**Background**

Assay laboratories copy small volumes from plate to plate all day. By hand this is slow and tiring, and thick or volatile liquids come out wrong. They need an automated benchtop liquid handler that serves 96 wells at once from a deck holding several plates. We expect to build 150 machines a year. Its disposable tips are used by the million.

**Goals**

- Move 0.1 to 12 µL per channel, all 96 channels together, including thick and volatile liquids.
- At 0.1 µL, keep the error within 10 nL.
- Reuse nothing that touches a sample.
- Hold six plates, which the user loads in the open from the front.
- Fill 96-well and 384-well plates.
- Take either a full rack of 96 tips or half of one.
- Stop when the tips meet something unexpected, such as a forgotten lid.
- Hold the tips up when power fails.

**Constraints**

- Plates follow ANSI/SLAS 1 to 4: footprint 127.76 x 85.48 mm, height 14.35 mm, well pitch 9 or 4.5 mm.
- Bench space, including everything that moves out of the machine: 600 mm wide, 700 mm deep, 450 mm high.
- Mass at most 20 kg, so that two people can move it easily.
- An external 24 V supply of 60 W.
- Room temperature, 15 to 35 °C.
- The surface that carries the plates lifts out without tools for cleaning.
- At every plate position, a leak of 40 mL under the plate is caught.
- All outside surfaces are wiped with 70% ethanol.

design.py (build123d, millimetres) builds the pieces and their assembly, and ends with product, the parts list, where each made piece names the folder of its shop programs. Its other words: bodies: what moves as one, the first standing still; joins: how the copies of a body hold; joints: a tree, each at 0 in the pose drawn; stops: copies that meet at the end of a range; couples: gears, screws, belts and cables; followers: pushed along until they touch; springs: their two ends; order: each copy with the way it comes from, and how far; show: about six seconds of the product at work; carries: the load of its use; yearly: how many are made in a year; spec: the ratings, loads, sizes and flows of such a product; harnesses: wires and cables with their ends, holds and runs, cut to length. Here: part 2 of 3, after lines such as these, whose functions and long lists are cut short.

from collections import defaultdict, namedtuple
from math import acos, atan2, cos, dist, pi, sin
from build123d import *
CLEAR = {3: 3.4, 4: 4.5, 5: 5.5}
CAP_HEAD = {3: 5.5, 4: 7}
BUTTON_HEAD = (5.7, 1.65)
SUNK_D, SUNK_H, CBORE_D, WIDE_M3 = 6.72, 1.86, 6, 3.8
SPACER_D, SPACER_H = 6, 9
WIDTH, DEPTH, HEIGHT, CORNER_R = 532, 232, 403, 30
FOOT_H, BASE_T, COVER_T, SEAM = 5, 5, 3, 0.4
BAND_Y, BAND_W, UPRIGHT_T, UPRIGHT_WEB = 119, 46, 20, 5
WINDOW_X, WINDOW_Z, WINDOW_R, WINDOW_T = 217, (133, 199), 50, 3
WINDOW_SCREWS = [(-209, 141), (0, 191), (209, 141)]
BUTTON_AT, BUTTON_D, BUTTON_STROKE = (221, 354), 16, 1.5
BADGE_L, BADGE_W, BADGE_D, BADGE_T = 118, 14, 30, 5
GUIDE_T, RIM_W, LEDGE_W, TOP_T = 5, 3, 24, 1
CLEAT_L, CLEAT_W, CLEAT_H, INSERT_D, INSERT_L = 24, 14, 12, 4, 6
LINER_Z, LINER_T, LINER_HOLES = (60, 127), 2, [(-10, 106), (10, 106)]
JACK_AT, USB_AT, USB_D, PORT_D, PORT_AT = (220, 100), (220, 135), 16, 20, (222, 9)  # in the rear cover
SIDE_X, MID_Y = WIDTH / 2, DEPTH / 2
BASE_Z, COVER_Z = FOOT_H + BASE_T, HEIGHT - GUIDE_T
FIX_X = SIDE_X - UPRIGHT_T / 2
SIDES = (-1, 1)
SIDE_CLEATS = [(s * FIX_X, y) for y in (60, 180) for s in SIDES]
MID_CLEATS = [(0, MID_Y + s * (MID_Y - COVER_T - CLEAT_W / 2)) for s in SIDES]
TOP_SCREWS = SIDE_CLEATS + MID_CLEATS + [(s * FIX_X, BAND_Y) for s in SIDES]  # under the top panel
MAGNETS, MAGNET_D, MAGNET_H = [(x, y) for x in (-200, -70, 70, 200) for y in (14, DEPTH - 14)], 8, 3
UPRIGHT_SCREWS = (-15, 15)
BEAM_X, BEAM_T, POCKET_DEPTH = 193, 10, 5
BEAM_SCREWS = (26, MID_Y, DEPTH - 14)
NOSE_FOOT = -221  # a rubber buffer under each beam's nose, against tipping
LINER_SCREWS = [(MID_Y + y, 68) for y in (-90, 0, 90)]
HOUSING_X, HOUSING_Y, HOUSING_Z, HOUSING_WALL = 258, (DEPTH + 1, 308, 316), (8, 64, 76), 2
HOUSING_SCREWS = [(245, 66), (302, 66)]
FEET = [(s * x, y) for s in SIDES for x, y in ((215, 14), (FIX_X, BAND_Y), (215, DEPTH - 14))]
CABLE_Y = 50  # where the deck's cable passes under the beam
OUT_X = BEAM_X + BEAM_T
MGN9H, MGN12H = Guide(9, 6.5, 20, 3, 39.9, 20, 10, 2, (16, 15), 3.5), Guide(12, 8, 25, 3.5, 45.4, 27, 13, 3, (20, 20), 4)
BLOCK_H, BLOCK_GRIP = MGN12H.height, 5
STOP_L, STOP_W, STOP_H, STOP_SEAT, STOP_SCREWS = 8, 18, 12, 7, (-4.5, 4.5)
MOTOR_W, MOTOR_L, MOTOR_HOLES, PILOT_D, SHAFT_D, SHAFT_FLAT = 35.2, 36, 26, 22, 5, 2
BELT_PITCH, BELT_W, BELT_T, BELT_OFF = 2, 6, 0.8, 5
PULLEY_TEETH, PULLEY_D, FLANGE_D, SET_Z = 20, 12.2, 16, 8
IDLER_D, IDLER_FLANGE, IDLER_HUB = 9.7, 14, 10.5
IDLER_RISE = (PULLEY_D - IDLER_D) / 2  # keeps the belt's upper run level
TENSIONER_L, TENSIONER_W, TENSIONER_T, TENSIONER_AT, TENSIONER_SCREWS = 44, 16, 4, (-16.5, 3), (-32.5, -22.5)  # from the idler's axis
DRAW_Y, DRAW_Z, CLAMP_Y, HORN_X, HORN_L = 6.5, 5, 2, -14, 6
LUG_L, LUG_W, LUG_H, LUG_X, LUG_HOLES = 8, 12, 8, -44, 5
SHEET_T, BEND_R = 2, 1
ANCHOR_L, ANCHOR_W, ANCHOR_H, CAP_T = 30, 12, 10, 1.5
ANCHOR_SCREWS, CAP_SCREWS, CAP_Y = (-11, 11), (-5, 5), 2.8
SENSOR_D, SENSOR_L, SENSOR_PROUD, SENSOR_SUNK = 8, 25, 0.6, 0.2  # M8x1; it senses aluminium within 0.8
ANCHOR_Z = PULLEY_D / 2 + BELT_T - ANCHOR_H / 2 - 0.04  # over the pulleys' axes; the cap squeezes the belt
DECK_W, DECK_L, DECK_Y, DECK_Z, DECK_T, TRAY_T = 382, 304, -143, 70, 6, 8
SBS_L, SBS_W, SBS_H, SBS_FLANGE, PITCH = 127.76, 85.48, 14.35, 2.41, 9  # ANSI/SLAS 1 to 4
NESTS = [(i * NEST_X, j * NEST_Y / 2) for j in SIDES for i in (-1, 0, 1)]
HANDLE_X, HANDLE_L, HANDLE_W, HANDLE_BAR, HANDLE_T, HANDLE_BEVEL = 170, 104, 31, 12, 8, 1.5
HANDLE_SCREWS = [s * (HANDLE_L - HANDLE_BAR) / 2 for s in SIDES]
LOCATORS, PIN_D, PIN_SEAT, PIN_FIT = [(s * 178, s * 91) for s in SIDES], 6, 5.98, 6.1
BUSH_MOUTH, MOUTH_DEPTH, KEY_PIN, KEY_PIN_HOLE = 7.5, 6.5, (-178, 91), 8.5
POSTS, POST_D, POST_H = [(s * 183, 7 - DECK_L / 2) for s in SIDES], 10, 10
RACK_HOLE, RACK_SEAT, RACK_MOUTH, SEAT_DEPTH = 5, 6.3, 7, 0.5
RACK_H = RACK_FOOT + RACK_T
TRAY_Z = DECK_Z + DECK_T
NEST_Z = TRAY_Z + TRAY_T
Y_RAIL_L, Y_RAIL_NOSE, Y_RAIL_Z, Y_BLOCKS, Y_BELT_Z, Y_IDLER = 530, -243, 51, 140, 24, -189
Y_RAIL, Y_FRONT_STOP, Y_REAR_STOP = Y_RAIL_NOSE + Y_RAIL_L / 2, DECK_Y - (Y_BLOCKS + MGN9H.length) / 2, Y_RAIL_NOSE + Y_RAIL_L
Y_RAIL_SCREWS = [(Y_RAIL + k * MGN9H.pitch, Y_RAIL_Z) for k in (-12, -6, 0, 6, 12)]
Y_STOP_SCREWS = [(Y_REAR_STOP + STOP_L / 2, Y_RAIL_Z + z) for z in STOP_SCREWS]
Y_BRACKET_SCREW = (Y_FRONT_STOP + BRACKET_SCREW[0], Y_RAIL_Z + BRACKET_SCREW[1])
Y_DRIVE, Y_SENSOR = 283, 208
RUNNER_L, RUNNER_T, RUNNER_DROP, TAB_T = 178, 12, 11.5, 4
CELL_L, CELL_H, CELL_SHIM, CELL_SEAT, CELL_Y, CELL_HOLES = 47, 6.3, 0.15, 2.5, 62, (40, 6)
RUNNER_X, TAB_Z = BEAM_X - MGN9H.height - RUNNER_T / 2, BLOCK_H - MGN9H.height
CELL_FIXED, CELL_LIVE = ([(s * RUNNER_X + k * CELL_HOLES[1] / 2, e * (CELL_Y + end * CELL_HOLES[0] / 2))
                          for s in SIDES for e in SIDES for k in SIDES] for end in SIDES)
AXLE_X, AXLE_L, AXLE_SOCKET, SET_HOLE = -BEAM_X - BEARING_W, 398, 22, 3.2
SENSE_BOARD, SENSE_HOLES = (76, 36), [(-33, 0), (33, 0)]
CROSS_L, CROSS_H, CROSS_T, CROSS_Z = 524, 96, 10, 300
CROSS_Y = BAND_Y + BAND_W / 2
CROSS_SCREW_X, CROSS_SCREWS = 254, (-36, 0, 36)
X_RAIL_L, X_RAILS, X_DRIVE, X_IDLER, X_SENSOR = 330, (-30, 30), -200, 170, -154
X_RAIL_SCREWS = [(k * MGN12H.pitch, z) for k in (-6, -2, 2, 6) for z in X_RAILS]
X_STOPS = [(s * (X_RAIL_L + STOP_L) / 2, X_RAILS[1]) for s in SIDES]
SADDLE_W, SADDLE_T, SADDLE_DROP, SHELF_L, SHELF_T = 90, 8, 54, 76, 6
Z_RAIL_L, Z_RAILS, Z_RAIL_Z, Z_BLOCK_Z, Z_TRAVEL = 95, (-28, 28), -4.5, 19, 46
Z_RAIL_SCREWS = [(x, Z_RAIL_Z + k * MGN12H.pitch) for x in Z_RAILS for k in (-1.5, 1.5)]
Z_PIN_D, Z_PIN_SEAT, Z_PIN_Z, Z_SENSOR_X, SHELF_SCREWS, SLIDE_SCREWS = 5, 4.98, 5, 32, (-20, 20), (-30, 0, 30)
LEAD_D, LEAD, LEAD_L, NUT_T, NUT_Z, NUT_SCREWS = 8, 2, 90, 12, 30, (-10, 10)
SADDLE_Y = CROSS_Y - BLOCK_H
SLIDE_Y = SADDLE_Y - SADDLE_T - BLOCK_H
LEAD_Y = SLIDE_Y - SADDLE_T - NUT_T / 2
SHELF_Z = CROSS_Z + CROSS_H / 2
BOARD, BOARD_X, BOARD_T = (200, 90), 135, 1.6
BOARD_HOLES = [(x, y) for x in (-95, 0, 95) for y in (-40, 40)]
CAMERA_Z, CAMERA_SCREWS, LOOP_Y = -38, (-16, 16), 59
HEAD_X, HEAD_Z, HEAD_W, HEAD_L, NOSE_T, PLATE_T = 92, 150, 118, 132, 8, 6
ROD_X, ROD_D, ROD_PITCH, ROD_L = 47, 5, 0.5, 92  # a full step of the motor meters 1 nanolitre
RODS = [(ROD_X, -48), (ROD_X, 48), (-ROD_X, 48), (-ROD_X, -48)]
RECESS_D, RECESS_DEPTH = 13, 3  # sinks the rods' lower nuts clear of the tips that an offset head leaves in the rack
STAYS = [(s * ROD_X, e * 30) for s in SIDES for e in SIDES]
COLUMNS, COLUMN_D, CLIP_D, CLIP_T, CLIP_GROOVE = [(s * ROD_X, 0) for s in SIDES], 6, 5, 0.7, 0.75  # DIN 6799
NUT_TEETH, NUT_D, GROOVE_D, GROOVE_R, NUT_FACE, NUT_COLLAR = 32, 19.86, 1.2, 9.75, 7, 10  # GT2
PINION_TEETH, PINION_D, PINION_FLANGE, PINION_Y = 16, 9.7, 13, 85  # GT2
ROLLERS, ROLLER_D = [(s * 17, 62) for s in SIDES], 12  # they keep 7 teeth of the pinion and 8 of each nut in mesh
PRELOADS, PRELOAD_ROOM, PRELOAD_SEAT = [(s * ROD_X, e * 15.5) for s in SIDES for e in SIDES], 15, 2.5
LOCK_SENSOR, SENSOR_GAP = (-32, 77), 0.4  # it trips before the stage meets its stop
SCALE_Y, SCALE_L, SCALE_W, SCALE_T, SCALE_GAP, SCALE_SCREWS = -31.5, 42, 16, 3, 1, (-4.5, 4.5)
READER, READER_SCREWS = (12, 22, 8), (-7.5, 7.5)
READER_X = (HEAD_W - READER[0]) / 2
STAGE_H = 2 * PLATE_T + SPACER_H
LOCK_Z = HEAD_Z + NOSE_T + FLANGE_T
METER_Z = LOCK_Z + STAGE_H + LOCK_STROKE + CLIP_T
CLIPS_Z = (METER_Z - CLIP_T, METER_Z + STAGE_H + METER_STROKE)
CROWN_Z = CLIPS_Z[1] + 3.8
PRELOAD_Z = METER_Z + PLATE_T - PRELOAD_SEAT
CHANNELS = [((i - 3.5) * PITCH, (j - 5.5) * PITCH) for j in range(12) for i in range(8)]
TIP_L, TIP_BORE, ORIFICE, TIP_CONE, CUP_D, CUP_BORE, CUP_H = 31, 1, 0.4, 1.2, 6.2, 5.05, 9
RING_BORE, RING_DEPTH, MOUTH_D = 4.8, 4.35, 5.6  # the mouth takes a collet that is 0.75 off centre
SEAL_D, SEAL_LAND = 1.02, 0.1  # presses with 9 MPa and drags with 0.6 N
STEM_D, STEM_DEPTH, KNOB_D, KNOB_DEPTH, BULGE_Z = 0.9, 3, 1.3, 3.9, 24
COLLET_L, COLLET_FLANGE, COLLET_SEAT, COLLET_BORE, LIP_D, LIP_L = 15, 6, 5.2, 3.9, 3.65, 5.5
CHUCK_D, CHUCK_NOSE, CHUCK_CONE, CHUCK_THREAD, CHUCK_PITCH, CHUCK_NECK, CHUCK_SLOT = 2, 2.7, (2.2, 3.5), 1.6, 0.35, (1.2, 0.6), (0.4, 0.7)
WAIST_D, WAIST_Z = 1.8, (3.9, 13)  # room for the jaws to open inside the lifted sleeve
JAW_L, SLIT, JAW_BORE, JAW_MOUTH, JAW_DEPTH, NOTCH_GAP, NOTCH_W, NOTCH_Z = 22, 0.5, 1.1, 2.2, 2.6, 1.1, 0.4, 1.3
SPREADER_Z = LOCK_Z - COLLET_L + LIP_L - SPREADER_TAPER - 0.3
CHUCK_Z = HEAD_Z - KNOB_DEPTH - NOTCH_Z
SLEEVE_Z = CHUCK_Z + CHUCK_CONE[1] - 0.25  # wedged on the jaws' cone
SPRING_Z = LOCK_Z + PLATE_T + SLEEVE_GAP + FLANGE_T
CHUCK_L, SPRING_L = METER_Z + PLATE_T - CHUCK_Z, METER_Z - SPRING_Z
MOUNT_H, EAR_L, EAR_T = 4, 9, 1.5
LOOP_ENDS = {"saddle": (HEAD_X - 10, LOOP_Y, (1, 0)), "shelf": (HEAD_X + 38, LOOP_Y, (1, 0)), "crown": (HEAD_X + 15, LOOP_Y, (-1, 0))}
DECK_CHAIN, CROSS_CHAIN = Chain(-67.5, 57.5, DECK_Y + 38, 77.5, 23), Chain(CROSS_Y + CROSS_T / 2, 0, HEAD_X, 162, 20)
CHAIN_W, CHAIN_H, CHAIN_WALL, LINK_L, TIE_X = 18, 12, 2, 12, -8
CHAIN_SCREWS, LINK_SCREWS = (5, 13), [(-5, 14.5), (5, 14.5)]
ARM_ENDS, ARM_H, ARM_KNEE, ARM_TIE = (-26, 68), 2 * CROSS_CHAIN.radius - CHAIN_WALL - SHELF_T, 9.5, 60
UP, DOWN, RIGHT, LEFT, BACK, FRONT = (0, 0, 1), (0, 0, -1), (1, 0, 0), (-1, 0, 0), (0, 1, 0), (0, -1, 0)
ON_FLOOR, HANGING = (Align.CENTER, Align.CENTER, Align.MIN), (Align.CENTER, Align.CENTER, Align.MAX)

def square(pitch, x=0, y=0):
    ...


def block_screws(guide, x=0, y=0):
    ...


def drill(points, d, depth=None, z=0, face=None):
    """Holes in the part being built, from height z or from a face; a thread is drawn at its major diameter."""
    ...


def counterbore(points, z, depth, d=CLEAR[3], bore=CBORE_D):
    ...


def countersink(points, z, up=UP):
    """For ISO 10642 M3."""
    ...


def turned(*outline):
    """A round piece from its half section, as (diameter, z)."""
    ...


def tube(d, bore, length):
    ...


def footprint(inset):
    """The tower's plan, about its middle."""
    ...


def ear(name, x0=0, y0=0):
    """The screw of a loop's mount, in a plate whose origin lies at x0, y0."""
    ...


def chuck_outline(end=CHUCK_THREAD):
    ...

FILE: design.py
def waist_outline():
    return [(CHUCK_D, CHUCK_CONE[1]), *[(WAIST_D, z) for z in WAIST_Z], (CHUCK_D, WAIST_Z[1] + 0.4)]


def make_plunger_chuck():
    """Its four jaws are 0.2 closer than the plunger's head, and both edges of their notch bear on the head's cones. Unlocked, they slip off
    with 0.15 N, less than the seal's drag; wedged by the sleeve, they hold 2 N without play. A driver in its slot draws it up to its shoulder."""
    (neck, neck_l), (slot, slot_depth) = CHUCK_NECK, CHUCK_SLOT
    relief = Pos(0, 0, CHUCK_L - PLATE_T) * tube(CHUCK_D, neck, neck_l)
    waist = turned(*waist_outline())
    with BuildPart() as chuck:
        add(turned(*chuck_outline(), (0, CHUCK_L), (0, JAW_DEPTH + 0.25), (JAW_BORE, JAW_DEPTH), (JAW_BORE, (JAW_MOUTH - JAW_BORE) / 2), (JAW_MOUTH, 0)))
        add([relief, waist], mode=Mode.SUBTRACT)
        for angle in (0, 90):
            Box(SLIT, 2 * CHUCK_D, JAW_L, rotation=(0, 0, angle), align=ON_FLOOR, mode=Mode.SUBTRACT)
            with Locations((0, 0, NOTCH_Z)):
                Box(NOTCH_GAP, 2 * CHUCK_D, NOTCH_W, rotation=(0, 0, angle), mode=Mode.SUBTRACT)
        with Locations((0, 0, CHUCK_L)):
            Box(slot, CHUCK_D, slot_depth, align=HANGING, mode=Mode.SUBTRACT)
    return chuck.part


def tip_outlines():
    """Outside and inside, from the orifice up: cone, barrel, and the cup with its funnel, ring and mouth. The bore meters, so it has no draft."""
    shoulder, ring = TIP_L - CUP_H, TIP_L - RING_DEPTH
    return ([(1, 0), (1.9, TIP_CONE), (2.25, shoulder), (CUP_D - 0.2, shoulder), (CUP_D, TIP_L)],
            [(ORIFICE, 0), (TIP_BORE, TIP_CONE), (TIP_BORE, shoulder - 0.8), (1.3, shoulder + 0.2), (2.1, shoulder + 0.8), (4.6, shoulder + 0.8),
             (CUP_BORE, ring - 1.8), (CUP_BORE, ring - 0.22), (RING_BORE, ring), (5.1, ring + 1.3), (5.2, TIP_L - 0.6), (MOUTH_D, TIP_L)])


def make_tip():
    outside, inside = tip_outlines()
    return turned(*outside, *inside[::-1])


def make_plunger():
    """Nose, seal ring, shank, the bulge over the tip's funnel, and the stem with the head that the chuck grips."""
    seal, bulge, knob, top = TIP_CONE + 0.05, BULGE_Z, TIP_L - KNOB_DEPTH, TIP_L - STEM_DEPTH
    return turned((0, 0), (ORIFICE - 0.02, 0), (TIP_BORE - 0.02, TIP_CONE), (SEAL_D, seal), (SEAL_D, seal + SEAL_LAND), (STEM_D, seal + SEAL_LAND + 0.05),
                  (STEM_D, bulge - 1.8), (1.9, bulge - 0.8), (1.9, bulge), (STEM_D, bulge + 0.6),
                  (STEM_D, knob - 0.45), (KNOB_D, knob - 0.1), (KNOB_D, knob + 0.1), (STEM_D, knob + 0.45), (0.6, top), (0, top))


def make_spring(d, wire, length):  # drawn as the room that its coils take
    return tube(d, d - 2 * wire, length)


def make_board(size, holes):
    with BuildPart() as board:
        Box(*size, BOARD_T, align=ON_FLOOR)
        drill(holes, 3.2)
    return board.part


# ---- Bought parts

def make_screw(kind, d, length):
    if kind == "cap":
        head = [(d, 0), (CAP_HEAD[d], 0), (CAP_HEAD[d], d)]
    elif kind == "button":
        across, high = BUTTON_HEAD
        head = [(d, 0), (across, 0), (across, 0.2 * high), (0.8 * across, 0.7 * high), (0.5 * across, high)]
    else:
        head = [(d, -SUNK_H), (SUNK_D if kind == "sunk" else d, 0)]
    top = head[-1][1]
    with BuildPart() as screw:
        add(turned((0, -length), (d, -length), *head, (0, top)))
        with BuildSketch(Plane.XY.offset(top)):
            RegularPolygon(0.35 * d, 6)
        extrude(amount=-0.4 * d, mode=Mode.SUBTRACT)
    return screw.part


def make_nut(d, flats, height):
    with BuildPart() as nut:
        with BuildSketch():
            RegularPolygon(flats / 2, 6, major_radius=False)
        extrude(amount=height)
        drill([(0, 0)], d)
    return nut.part


def make_pin(d, length):
    return turned((0, 0), (0.8 * d, 0), (d, 0.1 * d), (d, length - 0.1 * d), (0.8 * d, length), (0, length))


def make_diamond_pin():
    """Relieved along x above the deck."""
    with BuildPart() as pin:
        add(make_pin(PIN_D, 16))
        with BuildSketch(Plane.XY.offset(DECK_T)):
            Circle(PIN_D)
            Polygon((2.5, 0), (0, 4.4), (-2.5, 0), (0, -4.4), align=None, mode=Mode.SUBTRACT)
        extrude(amount=16, mode=Mode.SUBTRACT)
    return pin.part


def make_stud(d, length, head, high):
    """A round unit whose threaded neck points down from z = 0."""
    return turned((0, -length), (d, -length), (d, 0), (head, 0), (head, high), (0, high))


def make_socket(d, length, head, mouth):
    with BuildPart() as socket:
        add(make_stud(d, length, head, 2))
        drill([(0, 0)], mouth, 8, z=2)
    return socket.part


def make_clip():
    with BuildPart() as clip:
        add(tube(11, CLIP_D, CLIP_T))
        Box(6, 4.1, 2, align=(Align.MAX, Align.CENTER, Align.CENTER), mode=Mode.SUBTRACT)
    return clip.part


def make_rail(guide, length):
    with BuildPart() as rail:
        Box(length, guide.rail_w, guide.rail_h, align=ON_FLOOR)
        with Locations((0, 0, guide.rail_h - 2)), GridLocations(0, guide.rail_w, 1, 2):
            Box(length, 2, 2, mode=Mode.SUBTRACT)
        count = (length - 10) // guide.pitch
        counterbore([((k - count / 2) * guide.pitch, 0) for k in range(count + 1)], guide.rail_h, guide.rail_h - guide.seat, 3.5)
    return rail.part


def make_carriage(guide):
    with BuildPart() as carriage:
        with BuildSketch(Plane.YZ):
            with Locations((0, guide.gap)):
                Rectangle(guide.width, guide.height - guide.gap, align=(Align.CENTER, Align.MIN))
            Rectangle(guide.rail_w + 0.06, 2 * guide.rail_h + 0.06, mode=Mode.SUBTRACT)
            with Locations((0, guide.rail_h - 2)), GridLocations(guide.rail_w, 0, 2, 1):
                Rectangle(1.94, 1.94)
        extrude(amount=guide.length / 2, both=True)
        drill(block_screws(guide), 3, guide.thread, guide.height)
    return carriage.part


def tie_bridge(floor=1):
    """The cable lies on it along x, and the tie goes through it."""
    with BuildPart() as bridge:
        Box(8, 4, MOUNT_H - 1 + floor, align=ON_FLOOR)
        with Locations((0, 0, floor)):
            Box(4, 4, 1.8, align=ON_FLOOR, mode=Mode.SUBTRACT)
    return bridge.part


def make_chain(chain):
    low, high, bend = CHAIN_H / 2, CHAIN_H / 2 + 2 * chain.radius, chain.bend - chain.fixed
    with BuildPart() as links:
        with BuildLine(Plane.XZ):
            Line((0, low), (bend, low))
            ThreePointArc((bend, low), (bend + chain.radius, low + chain.radius), (bend, high))
            Line((bend, high), (chain.moving - chain.fixed, high))
        with BuildSketch(Plane.YZ), Locations((0, low)):
            Rectangle(CHAIN_W, CHAIN_H)
            Rectangle(CHAIN_W - 2 * CHAIN_WALL, CHAIN_H - 2 * CHAIN_WALL, mode=Mode.SUBTRACT)
        sweep()
        Box(-TIE_X - 4, CHAIN_W, CHAIN_WALL, align=(Align.MAX, Align.CENTER, Align.MIN))
        add(Pos(TIE_X, 0) * tie_bridge(floor=0))
        countersink([(x, 0) for x in CHAIN_SCREWS], CHAIN_WALL)
    return links.part


def make_chain_end():
    """The moving end: its cheeks take the last link."""
    with BuildPart() as end:
        with BuildSketch():
            with Locations((0, 3.5)):
                Rectangle(2 * LINK_L, CHAIN_W + 2 * CHAIN_WALL + 7)
            with Locations((TIE_X, 0)):
                Rectangle(4, 10, mode=Mode.SUBTRACT)
        extrude(amount=CHAIN_WALL)
        add(Pos(TIE_X, 0) * tie_bridge())
        with Locations((LINK_L / 2, 0)), GridLocations(0, CHAIN_W + CHAIN_WALL, 1, 2):
            Box(LINK_L, CHAIN_WALL - 0.2, CHAIN_H + CHAIN_WALL, align=ON_FLOOR)
        drill(LINK_SCREWS, CLEAR[3])
    return end.part


def make_scale():
    with BuildPart() as scale_bar:
        Box(SCALE_W, PLATE_T, SCALE_GAP, align=ON_FLOOR)
        with Locations((0, -PLATE_T / 2, SCALE_GAP)):
            Box(SCALE_W, SCALE_L, SCALE_T, align=(Align.CENTER, Align.MIN, Align.MIN))
        drill([(x, 0) for x in SCALE_SCREWS], CLEAR[3])
    return scale_bar.part


def make_read_head():
    with BuildPart() as reader:
        Box(*READER, align=ON_FLOOR)
        drill([(0, y) for y in READER_SCREWS], CLEAR[3])
    return reader.part


def make_motor(shaft):
    with BuildPart() as motor:
        Box(MOTOR_W, MOTOR_W, MOTOR_L, align=HANGING)
        chamfer(motor.edges().filter_by(Axis.Z), 3)
        Cylinder(PILOT_D / 2, 2, align=ON_FLOOR)
        drill(square(MOTOR_HOLES), 3, 5)
        drill([(0, 0)], shaft + 0.04, 30)
    return motor.part


def make_motor_shaft(d, length, flat):
    with BuildPart() as shaft:
        with Locations((0, 0, -30)):
            Cylinder(d / 2, length + 30, align=ON_FLOOR)
        if flat:
            with Locations((SHAFT_FLAT, 0, 4)):
                Box(d, d, length, align=(Align.MIN, Align.CENTER, Align.MIN), mode=Mode.SUBTRACT)
    return shaft.part


def make_pulley(bore, hub, flange=FLANGE_D, d=PULLEY_D):
    """GT2, drawn at the tips; the belt's middle lies on z = 0."""
    with BuildPart() as pulley:
        add(turned((bore, -4.5), (flange, -4.5), (flange, -3.5), (d, -3.5), (d, 3.5), (flange, 3.5), (flange, 4.5 + hub), (bore, 4.5 + hub)))
        if hub:
            drill([(0, SET_Z)], 3, flange / 2, face=Plane.YZ.offset(flange / 2))
    return pulley.part


def make_belt(wheels):
    """The back of a GT2 belt, anticlockwise round wheels (x, y, d); d is negative for a roller on its back."""
    with BuildPart() as belt:
        for grow, mode in ((BELT_T, Mode.ADD), (0, Mode.SUBTRACT)):
            with BuildSketch():
                with BuildLine():
                    runs = []
                    for a, b in zip(wheels, wheels[1:] + wheels[:1]):
                        angle = atan2(b[1] - a[1], b[0] - a[0]) - acos((a[2] - b[2]) / 2 / dist(a[:2], b[:2]))
                        runs.append(Line(*[(x + (d / 2 + grow) * cos(angle), y + (d / 2 + grow) * sin(angle)) for x, y, d in (a, b)]))
                    for a, b in zip(runs, runs[1:] + runs[:1]):
                        TangentArc(a @ 1, b @ 0, tangent=a % 1)
                make_face()
            extrude(amount=BELT_W / 2, both=True, mode=mode)
    return belt.part


def make_stage_belt():
    left, right = [(*at, -ROLLER_D - 2 * BELT_T) for at in ROLLERS]
    return make_belt([(*at, NUT_D) for at in RODS[2:] + RODS[:2]] + [right, (0, PINION_Y, PINION_D), left])


def make_lead_nut():
    with BuildPart() as nut:
        Box(34, NUT_T, 20)
        drill([(0, 0)], LEAD_D)
        drill([(x, 0) for x in NUT_SCREWS], CLEAR[4], face=Plane.XZ)
    return nut.part


def make_camera():
    with BuildPart() as camera:
        Box(40, 12, 3, align=ON_FLOOR)
        Box(24, 16, 24, align=ON_FLOOR)
        with Locations((0, -8, 13)):
            Cylinder(6, 8, rotation=(90, 0, 0))
        drill([(x, 0) for x in CAMERA_SCREWS], CLEAR[3])
    return camera.part


def make_led_strip():  # one length, drawn as a closed ring
    with BuildPart() as strip:
        extrude(footprint(LEDGE_W), -4)
        extrude(footprint(LEDGE_W + 1.5), -4, mode=Mode.SUBTRACT)
    return strip.part


def make_tie_mount(screwed=False):
    with BuildPart() as mount:
        if screwed:
            with Locations((0, -EAR_L)):
                Box(8, 2 * EAR_L - 6, EAR_T, align=ON_FLOOR)
            drill([(0, -EAR_L)], CLEAR[3])
        else:
            Box(12, 12, 1, align=ON_FLOOR)
        add(tie_bridge(), rotation=(0, 0, 90))
    return mount.part


def make_microplate(rows):  # ANSI/SLAS 1 to 4; 8 rows of round wells or 16 of square ones
    pitch = PITCH * 8 / rows
    with BuildPart() as plate:
        for inset, height in ((0, SBS_FLANGE), (4, SBS_H)):
            with BuildSketch():
                RectangleRounded(SBS_W - inset, SBS_L - inset, 3)
            extrude(amount=height)
        Box(SBS_W - 6, SBS_L - 6, 2, align=ON_FLOOR, mode=Mode.SUBTRACT)
        with Locations((0, 0, 3.5)), GridLocations(pitch, pitch, rows, rows * 3 // 2):
            if rows == 8:
                Cylinder(3.45, SBS_H, align=ON_FLOOR, mode=Mode.SUBTRACT)
            else:
                Box(3.6, 3.6, SBS_H, align=ON_FLOOR, mode=Mode.SUBTRACT)
    return plate.part


def make_load_cell():
    """Fixed end toward -x; each end has its shim."""
    with BuildPart() as cell:
        Box(CELL_L, RUNNER_T, CELL_H)
        with Locations((8, 0, -CELL_H / 2), (-8, 0, CELL_H / 2)):
            Box(CELL_L, RUNNER_T, 2 * CELL_SHIM, mode=Mode.SUBTRACT)
        with GridLocations(*CELL_HOLES, 2, 2):
            Hole(1.5)
    return cell.part


# ---- Where each copy goes, in the order of assembly

places, bodies, joins, holds = defaultdict(list), defaultdict(list, frame=[]), [], {}


def put(piece, body, points, up=UP, along=None, way=None, travel=40, **joined):
    """A step: copies with their z along up come in from way. A body or a joined copy is one for all, or a list."""
    names = []
    for k, point in enumerate(points):
        places[piece].append(Plane(point, along or (BACK if up[0] else RIGHT), up).location)
        names.append(f"{piece}-{len(places[piece])}")
        bodies[body[k] if isinstance(body, list) else body].append(names[-1])
        joins.extend([names[-1], other[k] if isinstance(other, list) else other, kind] for kind, other in joined.items())
    return [{"put": names, "from": way or up, "travel": travel}]


def last(piece, count=None):
    """The name of the copy that was put last, or a list of so many."""
    total = len(places[piece])
    return [f"{piece}-{k + 1}" for k in range(total - count, total)] if count else f"{piece}-{total}"


def unit(fixed, moving):
    return [{**fixed[0], "put": fixed[0]["put"] + moving[0]["put"]}]


def group(name, steps, way, travel):
    return [{"group": name, "steps": steps}, {"put": ["@" + name], "from": way, "travel": travel}]


def aside(step, carriages, shift):
    return [{**step[0], "aside": dict.fromkeys(carriages, shift)}]


def wound(step):
    return [{"put": step[0]["put"], "in_place": "wound"}]


def flat(points, z, x=0, y=0):
    return [(x + u, y + v, z) for u, v in points]


def facing(points, y, x=0, z=CROSS_Z):
    return [(x + u, y, z + v) for u, v in points]


def beside(points, x):
    return [(x, y, z) for y, z in points]


def in_head(points, z):
    return flat(points, z, HEAD_X, MID_Y)


def on_deck(points, z):
    return flat(points, z, 0, DECK_Y)


def bearings(housing, shafts, points, up, **joined):
    return unit(put("Bearing outer ring", housing, points, up, **joined), put("Bearing inner ring", shafts, points, up))


def motor(body, rotor, point, up, along):
    return unit(put("Motor", body, [point], up, along, tuple(-Vector(up))), put("Motor shaft", rotor, [point], up, along))


def pulley(piece, body, point, hub, along, way, travel=40, set_screw="Set screw M3x6"):
    screw = Vector(point) + Vector(hub) * SET_Z + Vector(along) * FLANGE_D / 2
    return put(piece, body, [point], hub, along, way, travel) + put(set_screw, body, [screw], along, (along[1], along[2], along[0]))


def idler(body, point, up, along):
    """The belt runs off along; the draw screw lies above the idler's axis."""
    wall = Plane(Vector(point) + (0, 0, IDLER_RISE), along, up)
    at, hand = wall.from_local_coords, round(wall.y_dir.Z)
    lug = (LUG_X, hand * (DRAW_Y + LUG_HOLES))
    slider = put("Left tensioner" if hand > 0 else "Right tensioner", "frame", [at((0, 0, -TENSIONER_T))], up, along)
    slider += put("Tension lug", "frame", [at(lug)], up, tuple(hand * wall.x_dir))
    slider += put("Black screw M3x40", "frame", [at((LUG_X - LUG_L / 2, hand * DRAW_Y, DRAW_Z))], tuple(-wall.x_dir), travel=45)
    return (group(body, slider, up, 40) + put("Button screw M3x12", "frame", [at((*lug, LUG_H))], up)
            + put("Black screw M3x10", "frame", [at((x, hand * CLAMP_Y)) for x in TENSIONER_SCREWS], up)
            + unit(put("Idler hub", "frame", [wall.origin], up), put("Idler", body, [at((0, 0, BELT_OFF))], up))
            + put("Button screw M3x14", "frame", [at((0, 0, IDLER_HUB))], up))


def belt_clamp(body, point, along):
    top = Plane(Vector(point) + (0, 0, ANCHOR_H / 2), along)
    return (put("Belt cap", body, [top.origin], UP, along, tuple(-top.y_dir))
            + put("Button screw M3x8", body, [top.from_local_coords((x, CAP_Y, CAP_T)) for x in CAP_SCREWS], travel=8.2))


def ties(body, on, up, along, bundle, **spots):
    """Stick-on mounts, each with a cable tie round a bundle of that diameter."""
    step = put("Tie mount", body, spots.values(), up, tuple(Vector(along).cross(Vector(up))), travel=6, glue=on)
    for (name, point), mount in zip(spots.items(), step[0]["put"]):
        holds[name] = {"tie": mount, "at": Vector(point) + Vector(up) * (MOUNT_H + bundle / 2), "along": along}
    return step


def loop_end(name, body, z, bundle, up=UP):
    """A screwed mount, with a cable tie round a bundle of that diameter."""
    x, y, way = LOOP_ENDS[name]
    step = put("Tie anchor", body, [(x, y, z)], up, tuple(Vector(way).cross(Vector(up))), travel=6)
    holds[name] = {"tie": last("Tie anchor"), "at": Vector(x, y, z + up[2] * (MOUNT_H + bundle / 2)), "along": (*way, 0)}
    return step + put("Button screw M3x6", body, [(*ear(name), z + up[2] * EAR_T)], up)


def energy_chain(name, body, chain, start, along, up, bundle):
    """The steps that screw the chain down at start, and those that screw its moving end to a face that looks up or down."""
    rise = 2 * chain.radius + CHAIN_H / 2 - up[2] * (CHAIN_H / 2 + CHAIN_WALL)
    fixed = Plane(start, along, UP)
    moving = Plane(fixed.from_local_coords((chain.moving - chain.fixed, 0, rise)), along, up)
    steps = unit(put(name, "frame", [start], UP, along, BACK, 70), put(f"{name} end", body, [moving.origin], up, along))
    for piece, end, height in ((name, fixed, MOUNT_H - 1), (f"{name} end", moving, 2 * CHAIN_WALL)):
        holds[piece] = {"tie": last(piece), "at": end.from_local_coords((TIE_X, 0, height + bundle / 2)), "along": along}
    return (steps + put("Sunk screw M3x8", "frame", [fixed.from_local_coords((x, 0, CHAIN_WALL)) for x in CHAIN_SCREWS], travel=8.2),
            put("Button screw M3x6", body, [moving.from_local_coords((*at, CHAIN_WALL)) for at in LINK_SCREWS], up))


MIDDLE, CABLE_D, GANTRY_BUNDLE, HEAD_BUNDLE = [(0, 0)], 2.6, 8, 6.8
CELL_TIES = [[(s * x, DECK_Y + e * 8, DECK_Z) for x in (85, 150)] for e, s in square(2)]


def frame_steps():
    steps = put("Base", "frame", [(0, MID_Y, FOOT_H)]) + put("Foot", "frame", flat(FEET, FOOT_H), way=DOWN, glue="Base-1")
    for s, beam in zip(SIDES, ("Left beam", "Right beam")):
        screws = [(s * (BEAM_X + BEAM_T / 2), y) for y in BEAM_SCREWS] + [(s * FIX_X, BAND_Y + y) for y in UPRIGHT_SCREWS]
        steps += put(beam, "frame", [(s * BEAM_X, 0, 0)], RIGHT, way=UP)
        steps += put("Liner", "frame", [(s * OUT_X, MID_Y, LINER_Z[0])], (s, 0, 0), (0, s, 0))
        steps += put("Button screw M3x8", "frame", beside(LINER_SCREWS, s * (OUT_X + LINER_T)), (s, 0, 0))
        steps += put("Upright", "frame", [(s * SIDE_X, BAND_Y, BASE_Z)], (-s, 0, 0), UP, UP)
        steps += put("Cap screw M4x16", "frame", flat(screws, FOOT_H), DOWN)
        steps += put("Post", "frame", [(s * (BEAM_X + BEAM_T / 2), NOSE_FOOT, BASE_Z)], DOWN)
    steps += ties("frame", "Base-1", UP, BACK, CABLE_D, pillar=(PORT_AT[0], 175, BASE_Z), side=(230, 100, BASE_Z))
    steps += ties("frame", "Base-1", UP, LEFT, CABLE_D, **{f"floor {k + 1}": (x, y, BASE_Z) for k, (x, y) in enumerate(((160, CABLE_Y), (60, CABLE_Y), (-40, DECK_CHAIN.fixed - 25)))})
    return steps + ties("frame", "Upright-2", BACK, UP, 6, riser_foot=(CROSS_SCREW_X, CROSS_Y, 80), riser_top=(CROSS_SCREW_X, CROSS_Y, 220))


def sensor(body, face, up, wall):
    """Screwed through a wall to its gap, and locked behind it."""
    return put("Home sensor", body, [face], up) + put("Nut M8", body, [Vector(face) + Vector(up) * wall], up)


def deck_steps():
    drive = [(Y_DRIVE, Y_BELT_Z)]
    steps = bearings("frame", "y motor", beside(drive, AXLE_X), RIGHT, press="Left beam-1")
    shaft = motor("frame", "y motor", (OUT_X, *drive[0]), LEFT, UP)
    shaft += put("Axle", "y motor", beside(drive, AXLE_X), RIGHT, UP, LEFT, glue=last("Bearing inner ring"))  # retaining compound
    for s, screw in ((1, "Set screw M3x6"), (-1, "Set screw M3x4")):  # the left pulley is set once both belts are in step
        shaft += pulley("Axle pulley", "y motor", (s * (BEAM_X - BELT_OFF), *drive[0]), RIGHT, UP, LEFT, 420, screw)
    steps += group("deck drive", shaft, RIGHT, 420)
    steps += put("Sunk screw M3x14", "frame", beside(square(MOTOR_HOLES, *drive[0]), BEAM_X), LEFT)
    steps += sensor("frame", (BEAM_X - SENSOR_PROUD, Y_SENSOR, Y_BELT_Z), RIGHT, BEAM_T + SENSOR_PROUD)
    blocks = [(DECK_Y + e * Y_BLOCKS / 2, Y_RAIL_Z) for e in SIDES]
    for s, bracket in zip(SIDES, ("Left stop bracket", "Right stop bracket")):
        wall, face, inward, along = s * BEAM_X, s * (BEAM_X - MGN9H.height), (-s, 0, 0), (0, -s, 0)
        anchor = (face - s * TAB_Z, DECK_Y, Y_BELT_Z + ANCHOR_Z)
        steps += idler(f"y idler {s + 2}", (wall, Y_IDLER, Y_BELT_Z), inward, BACK)
        steps += wound(put("Deck belt", "frame", [(s * (BEAM_X - BELT_OFF), Y_IDLER, Y_BELT_Z)], RIGHT))
        steps += put("Belt anchor", "deck", [anchor], UP, along, inward) + belt_clamp("deck", anchor, along)
        steps += unit(put("Deck rail", "frame", [(wall, Y_RAIL, Y_RAIL_Z)], inward), put("Deck carriage", "deck", beside(blocks, wall), inward))
        steps += aside(put("Cap screw M3x8", "frame", beside(Y_RAIL_SCREWS, wall - s * MGN9H.seat), inward), last("Deck carriage", 2), (0, 40, 0))
        steps += put(bracket, "frame", [(wall, Y_FRONT_STOP, Y_RAIL_Z)], inward)
        steps += put("Button screw M3x8", "frame", beside([Y_BRACKET_SCREW], wall - s * SHEET_T), inward)
        steps += put("End stop", "frame", [(wall, Y_REAR_STOP + STOP_L / 2, Y_RAIL_Z)], inward)
        steps += put("Cap screw M3x12", "frame", beside(Y_STOP_SCREWS, wall - s * STOP_SEAT), inward)
        steps += put("Runner", "deck", [(face, DECK_Y, Y_RAIL_Z)], inward, along)
        steps += put("Cap screw M3x8", "deck", beside([p for b in blocks for p in block_screws(MGN9H, *b)], face - s * BLOCK_GRIP), inward)
        steps += put("Button screw M3x10", "deck", [(anchor[0] - s * TAB_T, DECK_Y + y, anchor[2]) for y in ANCHOR_SCREWS], inward)
    for e in SIDES:
        steps += put("Load cell", "deck", on_deck([(s * RUNNER_X, e * CELL_Y) for s in SIDES], DECK_Z - CELL_H / 2), UP, (0, e, 0))
    steps += put("Cap screw M3x12", "deck", on_deck(CELL_FIXED, DECK_Z - CELL_SHIM))
    deck = put("Deck", "deck", on_deck(MIDDLE, DECK_Z)) + put("Locating pin", "deck", on_deck([LOCATORS[0], KEY_PIN], DECK_Z), press="Deck-1")
    deck += put("Diamond pin", "deck", on_deck(LOCATORS[1:], DECK_Z), UP, (*LOCATORS[1], 0), press="Deck-1")
    deck += put("Post", "deck", on_deck(POSTS, DECK_Z), DOWN)
    deck += put("Spacer", "deck", on_deck(SENSE_HOLES, DECK_Z), DOWN)
    deck += put("Sensor board", "deck", on_deck(MIDDLE, DECK_Z - SPACER_H), DOWN)
    deck += put("Cap screw M3x16", "deck", on_deck(SENSE_HOLES, DECK_Z - SPACER_H - BOARD_T), DOWN)
    deck += ties("deck", "Deck-1", DOWN, RIGHT, CABLE_D, **{f"cell {k + 1}{n}": at for k, spots in enumerate(CELL_TIES) for n, at in zip("ab", spots)})
    chain, chain_end = energy_chain("Deck chain", "deck", DECK_CHAIN, (DECK_CHAIN.across, DECK_CHAIN.fixed, BASE_Z), BACK, DOWN, CABLE_D)
    return steps + chain + group("deck", deck, UP, 90) + put("Cap screw M3x8", "deck", on_deck(CELL_LIVE, DECK_Z + CELL_SEAT)) + chain_end


def gantry_steps():
    rear, front = CROSS_Y + CROSS_T, SADDLE_Y - SADDLE_T
    steps = put("Crossbeam", "frame", facing(MIDDLE, rear), FRONT, way=BACK)
    steps += put("Cap screw M4x20", "frame", facing([(s * CROSS_SCREW_X, z) for s in SIDES for z in CROSS_SCREWS], rear), BACK)
    drive = motor("frame", "x motor", (X_DRIVE, rear, CROSS_Z), FRONT, UP)
    drive += pulley("Motor pulley", "x motor", (X_DRIVE, CROSS_Y - BELT_OFF, CROSS_Z), BACK, UP, FRONT)
    steps += group("cross drive", drive, BACK, 40)
    steps += put("Sunk screw M3x14", "frame", facing(square(MOTOR_HOLES, X_DRIVE), CROSS_Y), FRONT)
    steps += idler("x idler", (X_IDLER, CROSS_Y, CROSS_Z), FRONT, LEFT)
    steps += wound(put("Cross belt", "frame", [(X_DRIVE, CROSS_Y - BELT_OFF, CROSS_Z)], FRONT))
    anchor = (HEAD_X, SADDLE_Y, CROSS_Z + ANCHOR_Z)
    steps += put("Belt anchor", "saddle", [anchor], way=FRONT) + belt_clamp("saddle", anchor, RIGHT)
    rails = [(0, z) for z in X_RAILS]
    steps += unit(put("Cross rail", "frame", facing(rails, CROSS_Y), FRONT), put("Cross carriage", "saddle", facing(rails, CROSS_Y, HEAD_X), FRONT))
    steps += put("Cap screw M3x8", "frame", facing(X_RAIL_SCREWS, CROSS_Y - MGN12H.seat), FRONT)
    steps += put("End stop", "frame", facing(X_STOPS, CROSS_Y), FRONT)
    steps += put("Cap screw M3x12", "frame", facing([(x, z + k) for x, z in X_STOPS for k in STOP_SCREWS], CROSS_Y - STOP_SEAT), FRONT)
    steps += sensor("frame", (X_SENSOR, CROSS_Y - SENSOR_PROUD, CROSS_Z), BACK, CROSS_T + SENSOR_PROUD)
    steps += put("Saddle", "saddle", facing(MIDDLE, SADDLE_Y, HEAD_X), FRONT)
    steps += put("Cap screw M3x8", "saddle", facing([p for r in rails for p in block_screws(MGN12H, *r)], SADDLE_Y - BLOCK_GRIP, HEAD_X), FRONT)
    steps += put("Cap screw M3x10", "saddle", facing([(x, ANCHOR_Z) for x in ANCHOR_SCREWS], SADDLE_Y - BLOCK_GRIP, HEAD_X), FRONT)
    steps += unit(put("Lift rail", "saddle", facing([(x, Z_RAIL_Z) for x in Z_RAILS], front, HEAD_X), FRONT, UP),
                  put("Lift carriage", "head", facing([(x, Z_BLOCK_Z) for x in Z_RAILS], front, HEAD_X), FRONT, UP))
    steps += aside(put("Cap screw M3x8", "saddle", facing(Z_RAIL_SCREWS, front - MGN12H.seat, HEAD_X), FRONT), last("Lift carriage", 2), (0, 0, -Z_TRAVEL / 2))
    steps += put("Spacer", "frame", facing(BOARD_HOLES, rear, BOARD_X), BACK)
    steps += put("Control board", "frame", facing(MIDDLE, rear + SPACER_H, BOARD_X), BACK, LEFT)
    steps += put("Cap screw M3x16", "frame", facing(BOARD_HOLES, rear + SPACER_H + BOARD_T, BOARD_X), BACK)
    steps += ties("frame", "Crossbeam-1", BACK, RIGHT, 5.2, cross=(-105, rear, CROSS_Z + 15), cross_end=(-10, rear, CROSS_Z + 15))
    steps += ties("frame", "Crossbeam-1", BACK, LEFT, GANTRY_BUNDLE, feed=(0, rear, CROSS_Z + 34))
    steps += ties("frame", "Crossbeam-1", UP, FRONT, CABLE_D, panel=(235, CROSS_Y + CROSS_T / 2, SHELF_Z))
    steps += put("Camera", "frame", facing([(0, CAMERA_Z)], rear), BACK, LEFT)
    return steps + put("Cap screw M3x8", "frame", facing([(x, CAMERA_Z) for x in CAMERA_SCREWS], rear + 3), BACK)


def stage_steps(stage, z, end):
    """The plate lies level on its stops while each nut is run down its rod into its seat. Only then does the belt tie the nuts
    to each other and to their motor, at the rear (1) or front (-1) end."""
    along, floor, middle, lid, top = (end, 0, 0), z + PLATE_T, z + STAGE_H / 2, z + STAGE_H - PLATE_T, z + STAGE_H
    pinion, rollers, steps = (HEAD_X, MID_Y + end * PINION_Y), [(x, end * y) for x, y in ROLLERS], []
    for k, rod in enumerate(RODS):
        body = f"{stage} nut {k + 1}"
        nut = put("Pulley nut", body, in_head([rod], middle))
        for face, out in ((floor, DOWN), (lid, UP)):
            nut += bearings(stage, body, in_head([rod], face), out)
            joins.append([last("Pulley nut"), last("Bearing inner ring"), "press"])
        steps += group(body, nut, UP, ROD_L)
    belt = put("Stage belt", stage, in_head(MIDDLE, middle), UP, along) + put("Pinion", f"{stage} motor", [(*pinion, middle)], DOWN, RIGHT, (0, -end, 0))
    steps += put("Spacer", stage, in_head(STAYS, floor)) + group(f"{stage} belt", belt, UP, ROD_L)
    steps += unit(put("Roller hub", stage, in_head(rollers, floor)), put("Roller", [f"{stage} roller {k}" for k in (1, 2)], in_head(rollers, middle - NUT_FACE / 2)))
    keeper = put("Keeper", stage, in_head(MIDDLE, lid), UP, along) + put("Guide bush", stage, in_head(COLUMNS, lid), press=last("Keeper"))
    if stage == "lock":
        keeper += put("Home sensor", stage, in_head([LOCK_SENSOR], HEAD_Z + NOSE_T + SENSOR_GAP)) + put("Nut M8", stage, in_head([LOCK_SENSOR], lid), DOWN)
    steps += group(f"{stage} keeper", keeper, UP, ROD_L) + put("Sunk screw M3x20", stage, in_head(STAYS + rollers, top))
    steps += motor(stage, f"{stage} motor", (*pinion, top), DOWN, RIGHT)
    steps += put("Set screw M3x4", f"{stage} motor", [(HEAD_X + SHAFT_FLAT + 4, pinion[1], middle - SET_Z)], RIGHT)
    return steps + put("Button screw M3x10", stage, flat(square(MOTOR_HOLES, *pinion), lid), DOWN)

def head_steps():
    def clips(z):
        return [step for x, y in COLUMNS for step in put("Clip", "head", in_head([(x, y)], z), UP, (x / ROD_X, 0, 0), (x / ROD_X, 0, 0))]

    head = put("Bottom plate", "head", in_head(MIDDLE, HEAD_Z))
    head += put("Tip collet", "head", in_head(CHANNELS, LOCK_Z - COLLET_L), press="Bottom plate-1")
    head += put("Column", "head", in_head(COLUMNS, HEAD_Z + NOSE_T)) + put("Sunk screw M3x14", "head", in_head(COLUMNS, HEAD_Z), DOWN)
    head += put("Threaded rod", "head", in_head(RODS, HEAD_Z + RECESS_DEPTH - THIN_NUT + ROD_L))
    head += put("Thin nut M5", "head", in_head(RODS, HEAD_Z + RECESS_DEPTH), DOWN)
    lock = put("Lock plate", "lock", in_head(MIDDLE, LOCK_Z)) + put("Guide bush", "lock", in_head(COLUMNS, LOCK_Z), press="Lock plate-1")
    lock += put("Spreader", "lock", in_head(CHANNELS, SPREADER_Z), way=DOWN, travel=10, press="Lock plate-1")
    head += group("lock stage", lock, UP, 100) + stage_steps("lock", LOCK_Z, 1) + clips(CLIPS_Z[0])
    meter = put("Plunger plate", "meter", in_head(MIDDLE, METER_Z)) + put("Guide bush", "meter", in_head(COLUMNS, METER_Z), press="Plunger plate-1")
    meter += put("Chuck spring", "sleeves", in_head(CHANNELS, SPRING_Z), way=DOWN, travel=10)
    meter += put("Chuck sleeve", "sleeves", in_head(CHANNELS, SLEEVE_Z), way=DOWN, travel=10)
    meter += put("Plunger chuck", "meter", in_head(CHANNELS, CHUCK_Z), way=DOWN, travel=50)
    head += group("meter stage", meter, UP, 100) + stage_steps("meter", METER_Z, -1) + clips(CLIPS_Z[1])
    edge = METER_Z + STAGE_H - PLATE_T / 2
    head += put("Encoder scale", "meter", in_head([(HEAD_W / 2, SCALE_Y)], edge), RIGHT)
    head += put("Button screw M3x10", "meter", in_head([(HEAD_W / 2 + SCALE_GAP + SCALE_T, SCALE_Y + y) for y in SCALE_SCREWS], edge), RIGHT)
    head += put("Preload spring", "meter", in_head(PRELOADS, PRELOAD_Z), travel=60) + put("Thin nut M5", "head", in_head(RODS, CROWN_Z - THIN_NUT))
    crown = put("Crown plate", "head", in_head(MIDDLE, CROWN_Z)) + put("Slide", "head", facing(MIDDLE, SLIDE_Y, HEAD_X), FRONT, way=UP)
    crown += put("Cap screw M4x16", "head", [(HEAD_X + x, SLIDE_Y - SADDLE_T / 2, CROWN_Z) for x in SLIDE_SCREWS], DOWN)
    crown += put("Stop pin", "head", facing([(0, Z_PIN_Z)], SLIDE_Y - SADDLE_T, HEAD_X), BACK, press="Slide-1")
    roof = CROWN_Z + PLATE_T
    crown += put("Read head", "head", in_head([(READER_X, SCALE_Y)], roof)) + loop_end("crown", "head", roof, HEAD_BUNDLE)
    crown += put("Button screw M3x14", "head", in_head([(READER_X, SCALE_Y + y) for y in READER_SCREWS], roof + READER[2]))
    crown += ties("head", "Crown plate-1", UP, BACK, CABLE_D, crown_side=(HEAD_X - 53, MID_Y - 14, roof), crown_rear=(HEAD_X - 53, MID_Y + 24, roof))
    head += group("crown", crown, UP, 40) + put("Sunk screw M3x10", "head", in_head(COLUMNS, CROWN_Z + PLATE_T))
    head += put("Thin nut M5", "head", in_head(RODS, CROWN_Z + PLATE_T))
    steps = group("head", head, FRONT, 250)
    steps += put("Cap screw M3x8", "head", facing([p for x in Z_RAILS for p in block_screws(MGN12H, x, Z_BLOCK_Z)], SLIDE_Y - BLOCK_GRIP, HEAD_X), FRONT)
    steps += put("Lead nut", "head", facing([(0, NUT_Z)], LEAD_Y, HEAD_X), way=FRONT)
    steps += put("Cap screw M4x20", "head", facing([(x, NUT_Z) for x in NUT_SCREWS], LEAD_Y - NUT_T / 2, HEAD_X), FRONT)
    face = [(HEAD_X, LEAD_Y, SHELF_Z + SHELF_T)]
    lift = put("Motor shelf", "saddle", [(HEAD_X, LEAD_Y, SHELF_Z)]) + unit(put("Lift motor", "saddle", face, DOWN, way=UP, travel=100), put("Lead screw", "z motor", face, DOWN))
    lift += put("Sunk screw M3x10", "saddle", flat(square(MOTOR_HOLES, HEAD_X, LEAD_Y), SHELF_Z), DOWN)
    lift += sensor("saddle", (HEAD_X + Z_SENSOR_X, SLIDE_Y - SADDLE_T / 2, SHELF_Z + SENSOR_SUNK), UP, SHELF_T - SENSOR_SUNK)
    for name in ("saddle", "shelf"):
        lift += loop_end(name, "saddle", SHELF_Z + SHELF_T, GANTRY_BUNDLE)
    steps += group("lift drive", lift, UP, 100)
    steps += put("Chain arm", "saddle", [(HEAD_X, SADDLE_Y - SADDLE_T / 2, SHELF_Z + SHELF_T)], UP, BACK)
    steps += put("Cap screw M4x16", "saddle", [(HEAD_X + x, SADDLE_Y - SADDLE_T / 2, SHELF_Z + SHELF_T + SHEET_T) for x in SHELF_SCREWS])
    steps += ties("saddle", "Chain arm-1", UP, LEFT, GANTRY_BUNDLE, arm=(HEAD_X - ARM_TIE, CROSS_CHAIN.across, SHELF_Z + SHELF_T + ARM_H))
    chain, chain_end = energy_chain("Cross chain", "saddle", CROSS_CHAIN, (CROSS_CHAIN.fixed, CROSS_CHAIN.across, SHELF_Z), RIGHT, UP, GANTRY_BUNDLE)
    return steps + chain + chain_end


def cover_steps():
    steps = []
    for k, (name, out) in enumerate((("Front cover", FRONT), ("Rear cover", BACK))):
        y, inside, inward = k * DEPTH, k * DEPTH - out[1] * COVER_T, (0, -out[1], 0)
        sides = SIDE_CLEATS[2 * k:2 * k + 2]
        cover = put(name, "frame", [(0, y, 0)], UP, (-out[1], 0, 0))
        for n, (at, z, face) in enumerate([(at, z, face) for z, face in ((BASE_Z, DOWN), (COVER_Z, UP)) for at in sides] + [(MID_CLEATS[k], COVER_Z, UP)]):
            cleat = put("Cleat", "frame", [(*at, z - face[2] * CLEAT_H)], face, BACK if at[0] else RIGHT, glue=last(name))
            cleat += put("Insert", "frame", [(*at, z)], face, press=last("Cleat"))
            cover += group(f"{name.lower()} cleat {n + 1}", cleat, inward, 60)
        if k:
            cover += put("Power socket", "frame", facing([JACK_AT], y, z=0), out) + put("Nut M8", "frame", facing([JACK_AT], inside, z=0), inward)
            cover += put("USB socket", "frame", facing([USB_AT], y, z=0), out) + put("Nut M16", "frame", facing([USB_AT], inside, z=0), inward)
            cover += ties("frame", last(name), inward, DOWN, 3.2, power=(228, inside, 180), data=(210, inside, 200))
        else:
            button = facing([BUTTON_AT], -BADGE_T, z=0)
            cover += put("Window", "frame", [(0, 0, WINDOW_Z[0])], out)
            cover += put("Button screw M3x10", "frame", facing(WINDOW_SCREWS, -WINDOW_T, z=0), out)
            cover += put("Nut M3", "frame", facing(WINDOW_SCREWS, inside, z=0), inward)
            cover += put("Badge", "frame", facing([BUTTON_AT], 0, z=0), out, glue=last(name))
            cover += unit(put("Switch", "frame", button, out), put("Button", "button", button, out))
            cover += put("Nut M16", "frame", facing([BUTTON_AT], inside, z=0), inward)
        steps += group(name.lower(), cover, UP, HEIGHT)
    steps += put("Cap screw M3x12", "frame", flat(SIDE_CLEATS, FOOT_H), DOWN)
    steps += put("Rear housing", "frame", [(OUT_X, HOUSING_Y[0], 0)], way=RIGHT, travel=70)
    steps += put("Tapping screw", "frame", beside(HOUSING_SCREWS, BEAM_X), LEFT)
    guide = put("Light guide", "frame", [(0, MID_Y, COVER_Z)]) + put("LED strip", "frame", [(0, MID_Y, HEIGHT - TOP_T - 0.2)], way=DOWN, glue="Light guide-1")
    guide += put("Magnet", "frame", flat(MAGNETS, HEIGHT - TOP_T - MAGNET_H), glue="Light guide-1")
    joins.extend(["Top panel-1", magnet, "magnet"] for magnet in last("Magnet", len(MAGNETS)))
    steps += group("light", guide, UP, 20) + put("Sunk screw M3x14", "frame", flat(TOP_SCREWS, HEIGHT - TOP_T))
    return steps + put("Top panel", "frame", [(0, MID_Y, HEIGHT - TOP_T)])


def loading_steps():
    tray = put("Tray", "tray", on_deck(MIDDLE, TRAY_Z)) + put("Locator", "tray", on_deck(LOCATORS, NEST_Z), press="Tray-1")
    for s in SIDES:
        screws = [(s * HANDLE_X, y) for y in HANDLE_SCREWS]
        tray += put("Spacer", "tray", on_deck(screws, NEST_Z)) + put("Handle", "tray", on_deck([(s * HANDLE_X, 0)], NEST_Z + SPACER_H), UP, (s, 0, 0))
        tray += put("Cap screw M3x20", "tray", on_deck(screws, NEST_Z + SPACER_H + HANDLE_T - 3))
    for k, ware in enumerate(WARE):
        nest = on_deck([NESTS[k]], NEST_Z)
        tray += put(ware, f"plate {k + 1}", nest) if k < 3 else put(ware, "tray", nest, rests="Tray-1")
    racked = on_deck([(x + NESTS[4][0], y + NESTS[4][1]) for x, y in CHANNELS], NEST_Z + RACK_H - SEAT_DEPTH + CUP_H - TIP_L)
    tray += put("Tip", "tray", racked, rests="Tip rack-2")
    tray += put("Plunger", "tray", racked, rests=last("Tip", len(racked)))  # on its nose; its seal ring also grips with 0.6 N
    steps = [{"group": "tray", "steps": tray}, {"put": ["@tray"], "path": [(0, 0, TRAY_LIFT), (0, -320, 0)]}]
    # The head takes tips and plungers together from a rack, with both clamps unlocked
    mounted, count = in_head(CHANNELS, HEAD_Z - TIP_L), len(CHANNELS)
    steps += put("Plunger", "meter", mounted, way=DOWN, travel=10, clamp=last("Plunger chuck", count))
    return steps + put("Tip", "head", mounted, way=DOWN, travel=35, clamp=last("Tip collet", count))


THIN_NUT, TRAY_LIFT, WARE_LIFT = 2.5, 15, 15
WARE = ["Plate 384", "Plate 96", "Plate 96", "Tip rack", "Tip rack", "Plate 384"]
order = frame_steps() + deck_steps() + gantry_steps() + head_steps() + cover_steps() + loading_steps()


def coils(motor):
    return [f"{motor}_{end}" for end in ("A1", "A2", "B1", "B2")]


def home(axis):
    return ["+24V", f"{axis}_HOME", "GND"]


BRIDGE, FORCE = ["+3V3", "CELL_P", "CELL_N", "GND"], ["+3V3", "FORCE_CLOCK", "FORCE_DATA", "GND"]
ENCODER = ["+3V3", "SCALE_A", "SCALE_B", "SCALE_MARK", "GND"]
PLUGS = {"J1": ["VIN", "GND"], "J2": ["USB_P", "USB_N", "GND"], "J3": FORCE + home("Y") + coils("Y"),
         "J4": coils("LOCK") + coils("METER") + coils("Z") + home("Z") + home("LOCK") + ENCODER, "J5": coils("X") + home("X"),
         "J6": ["+5V", "CAMERA_RX", "CAMERA_TX", "GND"], "J7": ["START", "GND", "RING", "GND"], "J8": ["+5V", "LIGHT_DATA", "GND"]}


def leads(on, at, out, nets, by="lead"):
    return {"on": on, "by": by, "at": at, "out": out}, nets


def socket(board, ref, nets, **more):
    return {"board": board, "ref": ref, **more}, nets


def control(ref):
    return socket("Control board-1", ref, PLUGS[ref])


def harness(name, after, plug, runs, kind="0.08 robot cable", d=CABLE_D, **units):
    """A cable goes to each unit; they take the plug's pins in turn."""
    pins = iter(range(1, len(plug[1]) + 1))
    return {"name": name, "after": after, "ends": {"plug": plug[0], **{end: place for end, (place, _) in units.items()}}, "runs": runs,
            "holds": {h: holds[h] for run in runs for h in (run["via"] if "via" in run else run) if isinstance(h, str) and h in holds},
            "cables": [{"kind": f"{len(nets)}x{kind}", "d": d, "from": "plug", "to": end,
                        "cores": [[net, str(next(pins)), str(k + 1), "black" if net == "GND" else COLOURS[k], AMPS.get(net, 0.05)] for k, net in enumerate(nets)]}
                       for end, (_, nets) in units.items()]}


def braided(*via):
    return {"via": via, "cover": "braid"}


def chained(name, chain):
    start, straight = holds[name], chain.bend - TIE_X
    radius = (holds[f"{name} end"]["at"].Z - start["at"].Z) / 2
    bend = start["at"] + Vector(start["along"]) * (straight - chain.fixed + radius) + (0, 0, radius)
    return {"via": [name, round(2 * straight - chain.fixed - chain.moving + pi * radius), tuple(bend), f"{name} end"], "chain": True}


def cell_harness(k, s, e):
    return harness(f"Load cell {k}", "@deck", socket("Sensor board-1", f"J{k}", BRIDGE), [["plug", 49, f"cell {k}a", 67, f"cell {k}b", 45, "cell"]], "0.05 screened cable",
                   cell=leads(f"Load cell-{k}", (s * RUNNER_X, DECK_Y + e * (CELL_Y - CELL_L / 2), DECK_Z - CELL_H / 2), (0, -e, 0), BRIDGE))


COLOURS = ["red", "white", "green", "blue"]
AMPS = {"VIN": 2, "+5V": 0.6, **{net: 1 for axis in ("X", "Y", "Z", "LOCK", "METER") for net in coils(axis)}}
holds["fork"] = {"at": (HEAD_X + 5, LOOP_Y, holds["shelf"]["at"].Z), "along": RIGHT}
harnesses = [
    *[cell_harness(k + 1, s, e) for k, (e, s) in enumerate(square(2))],
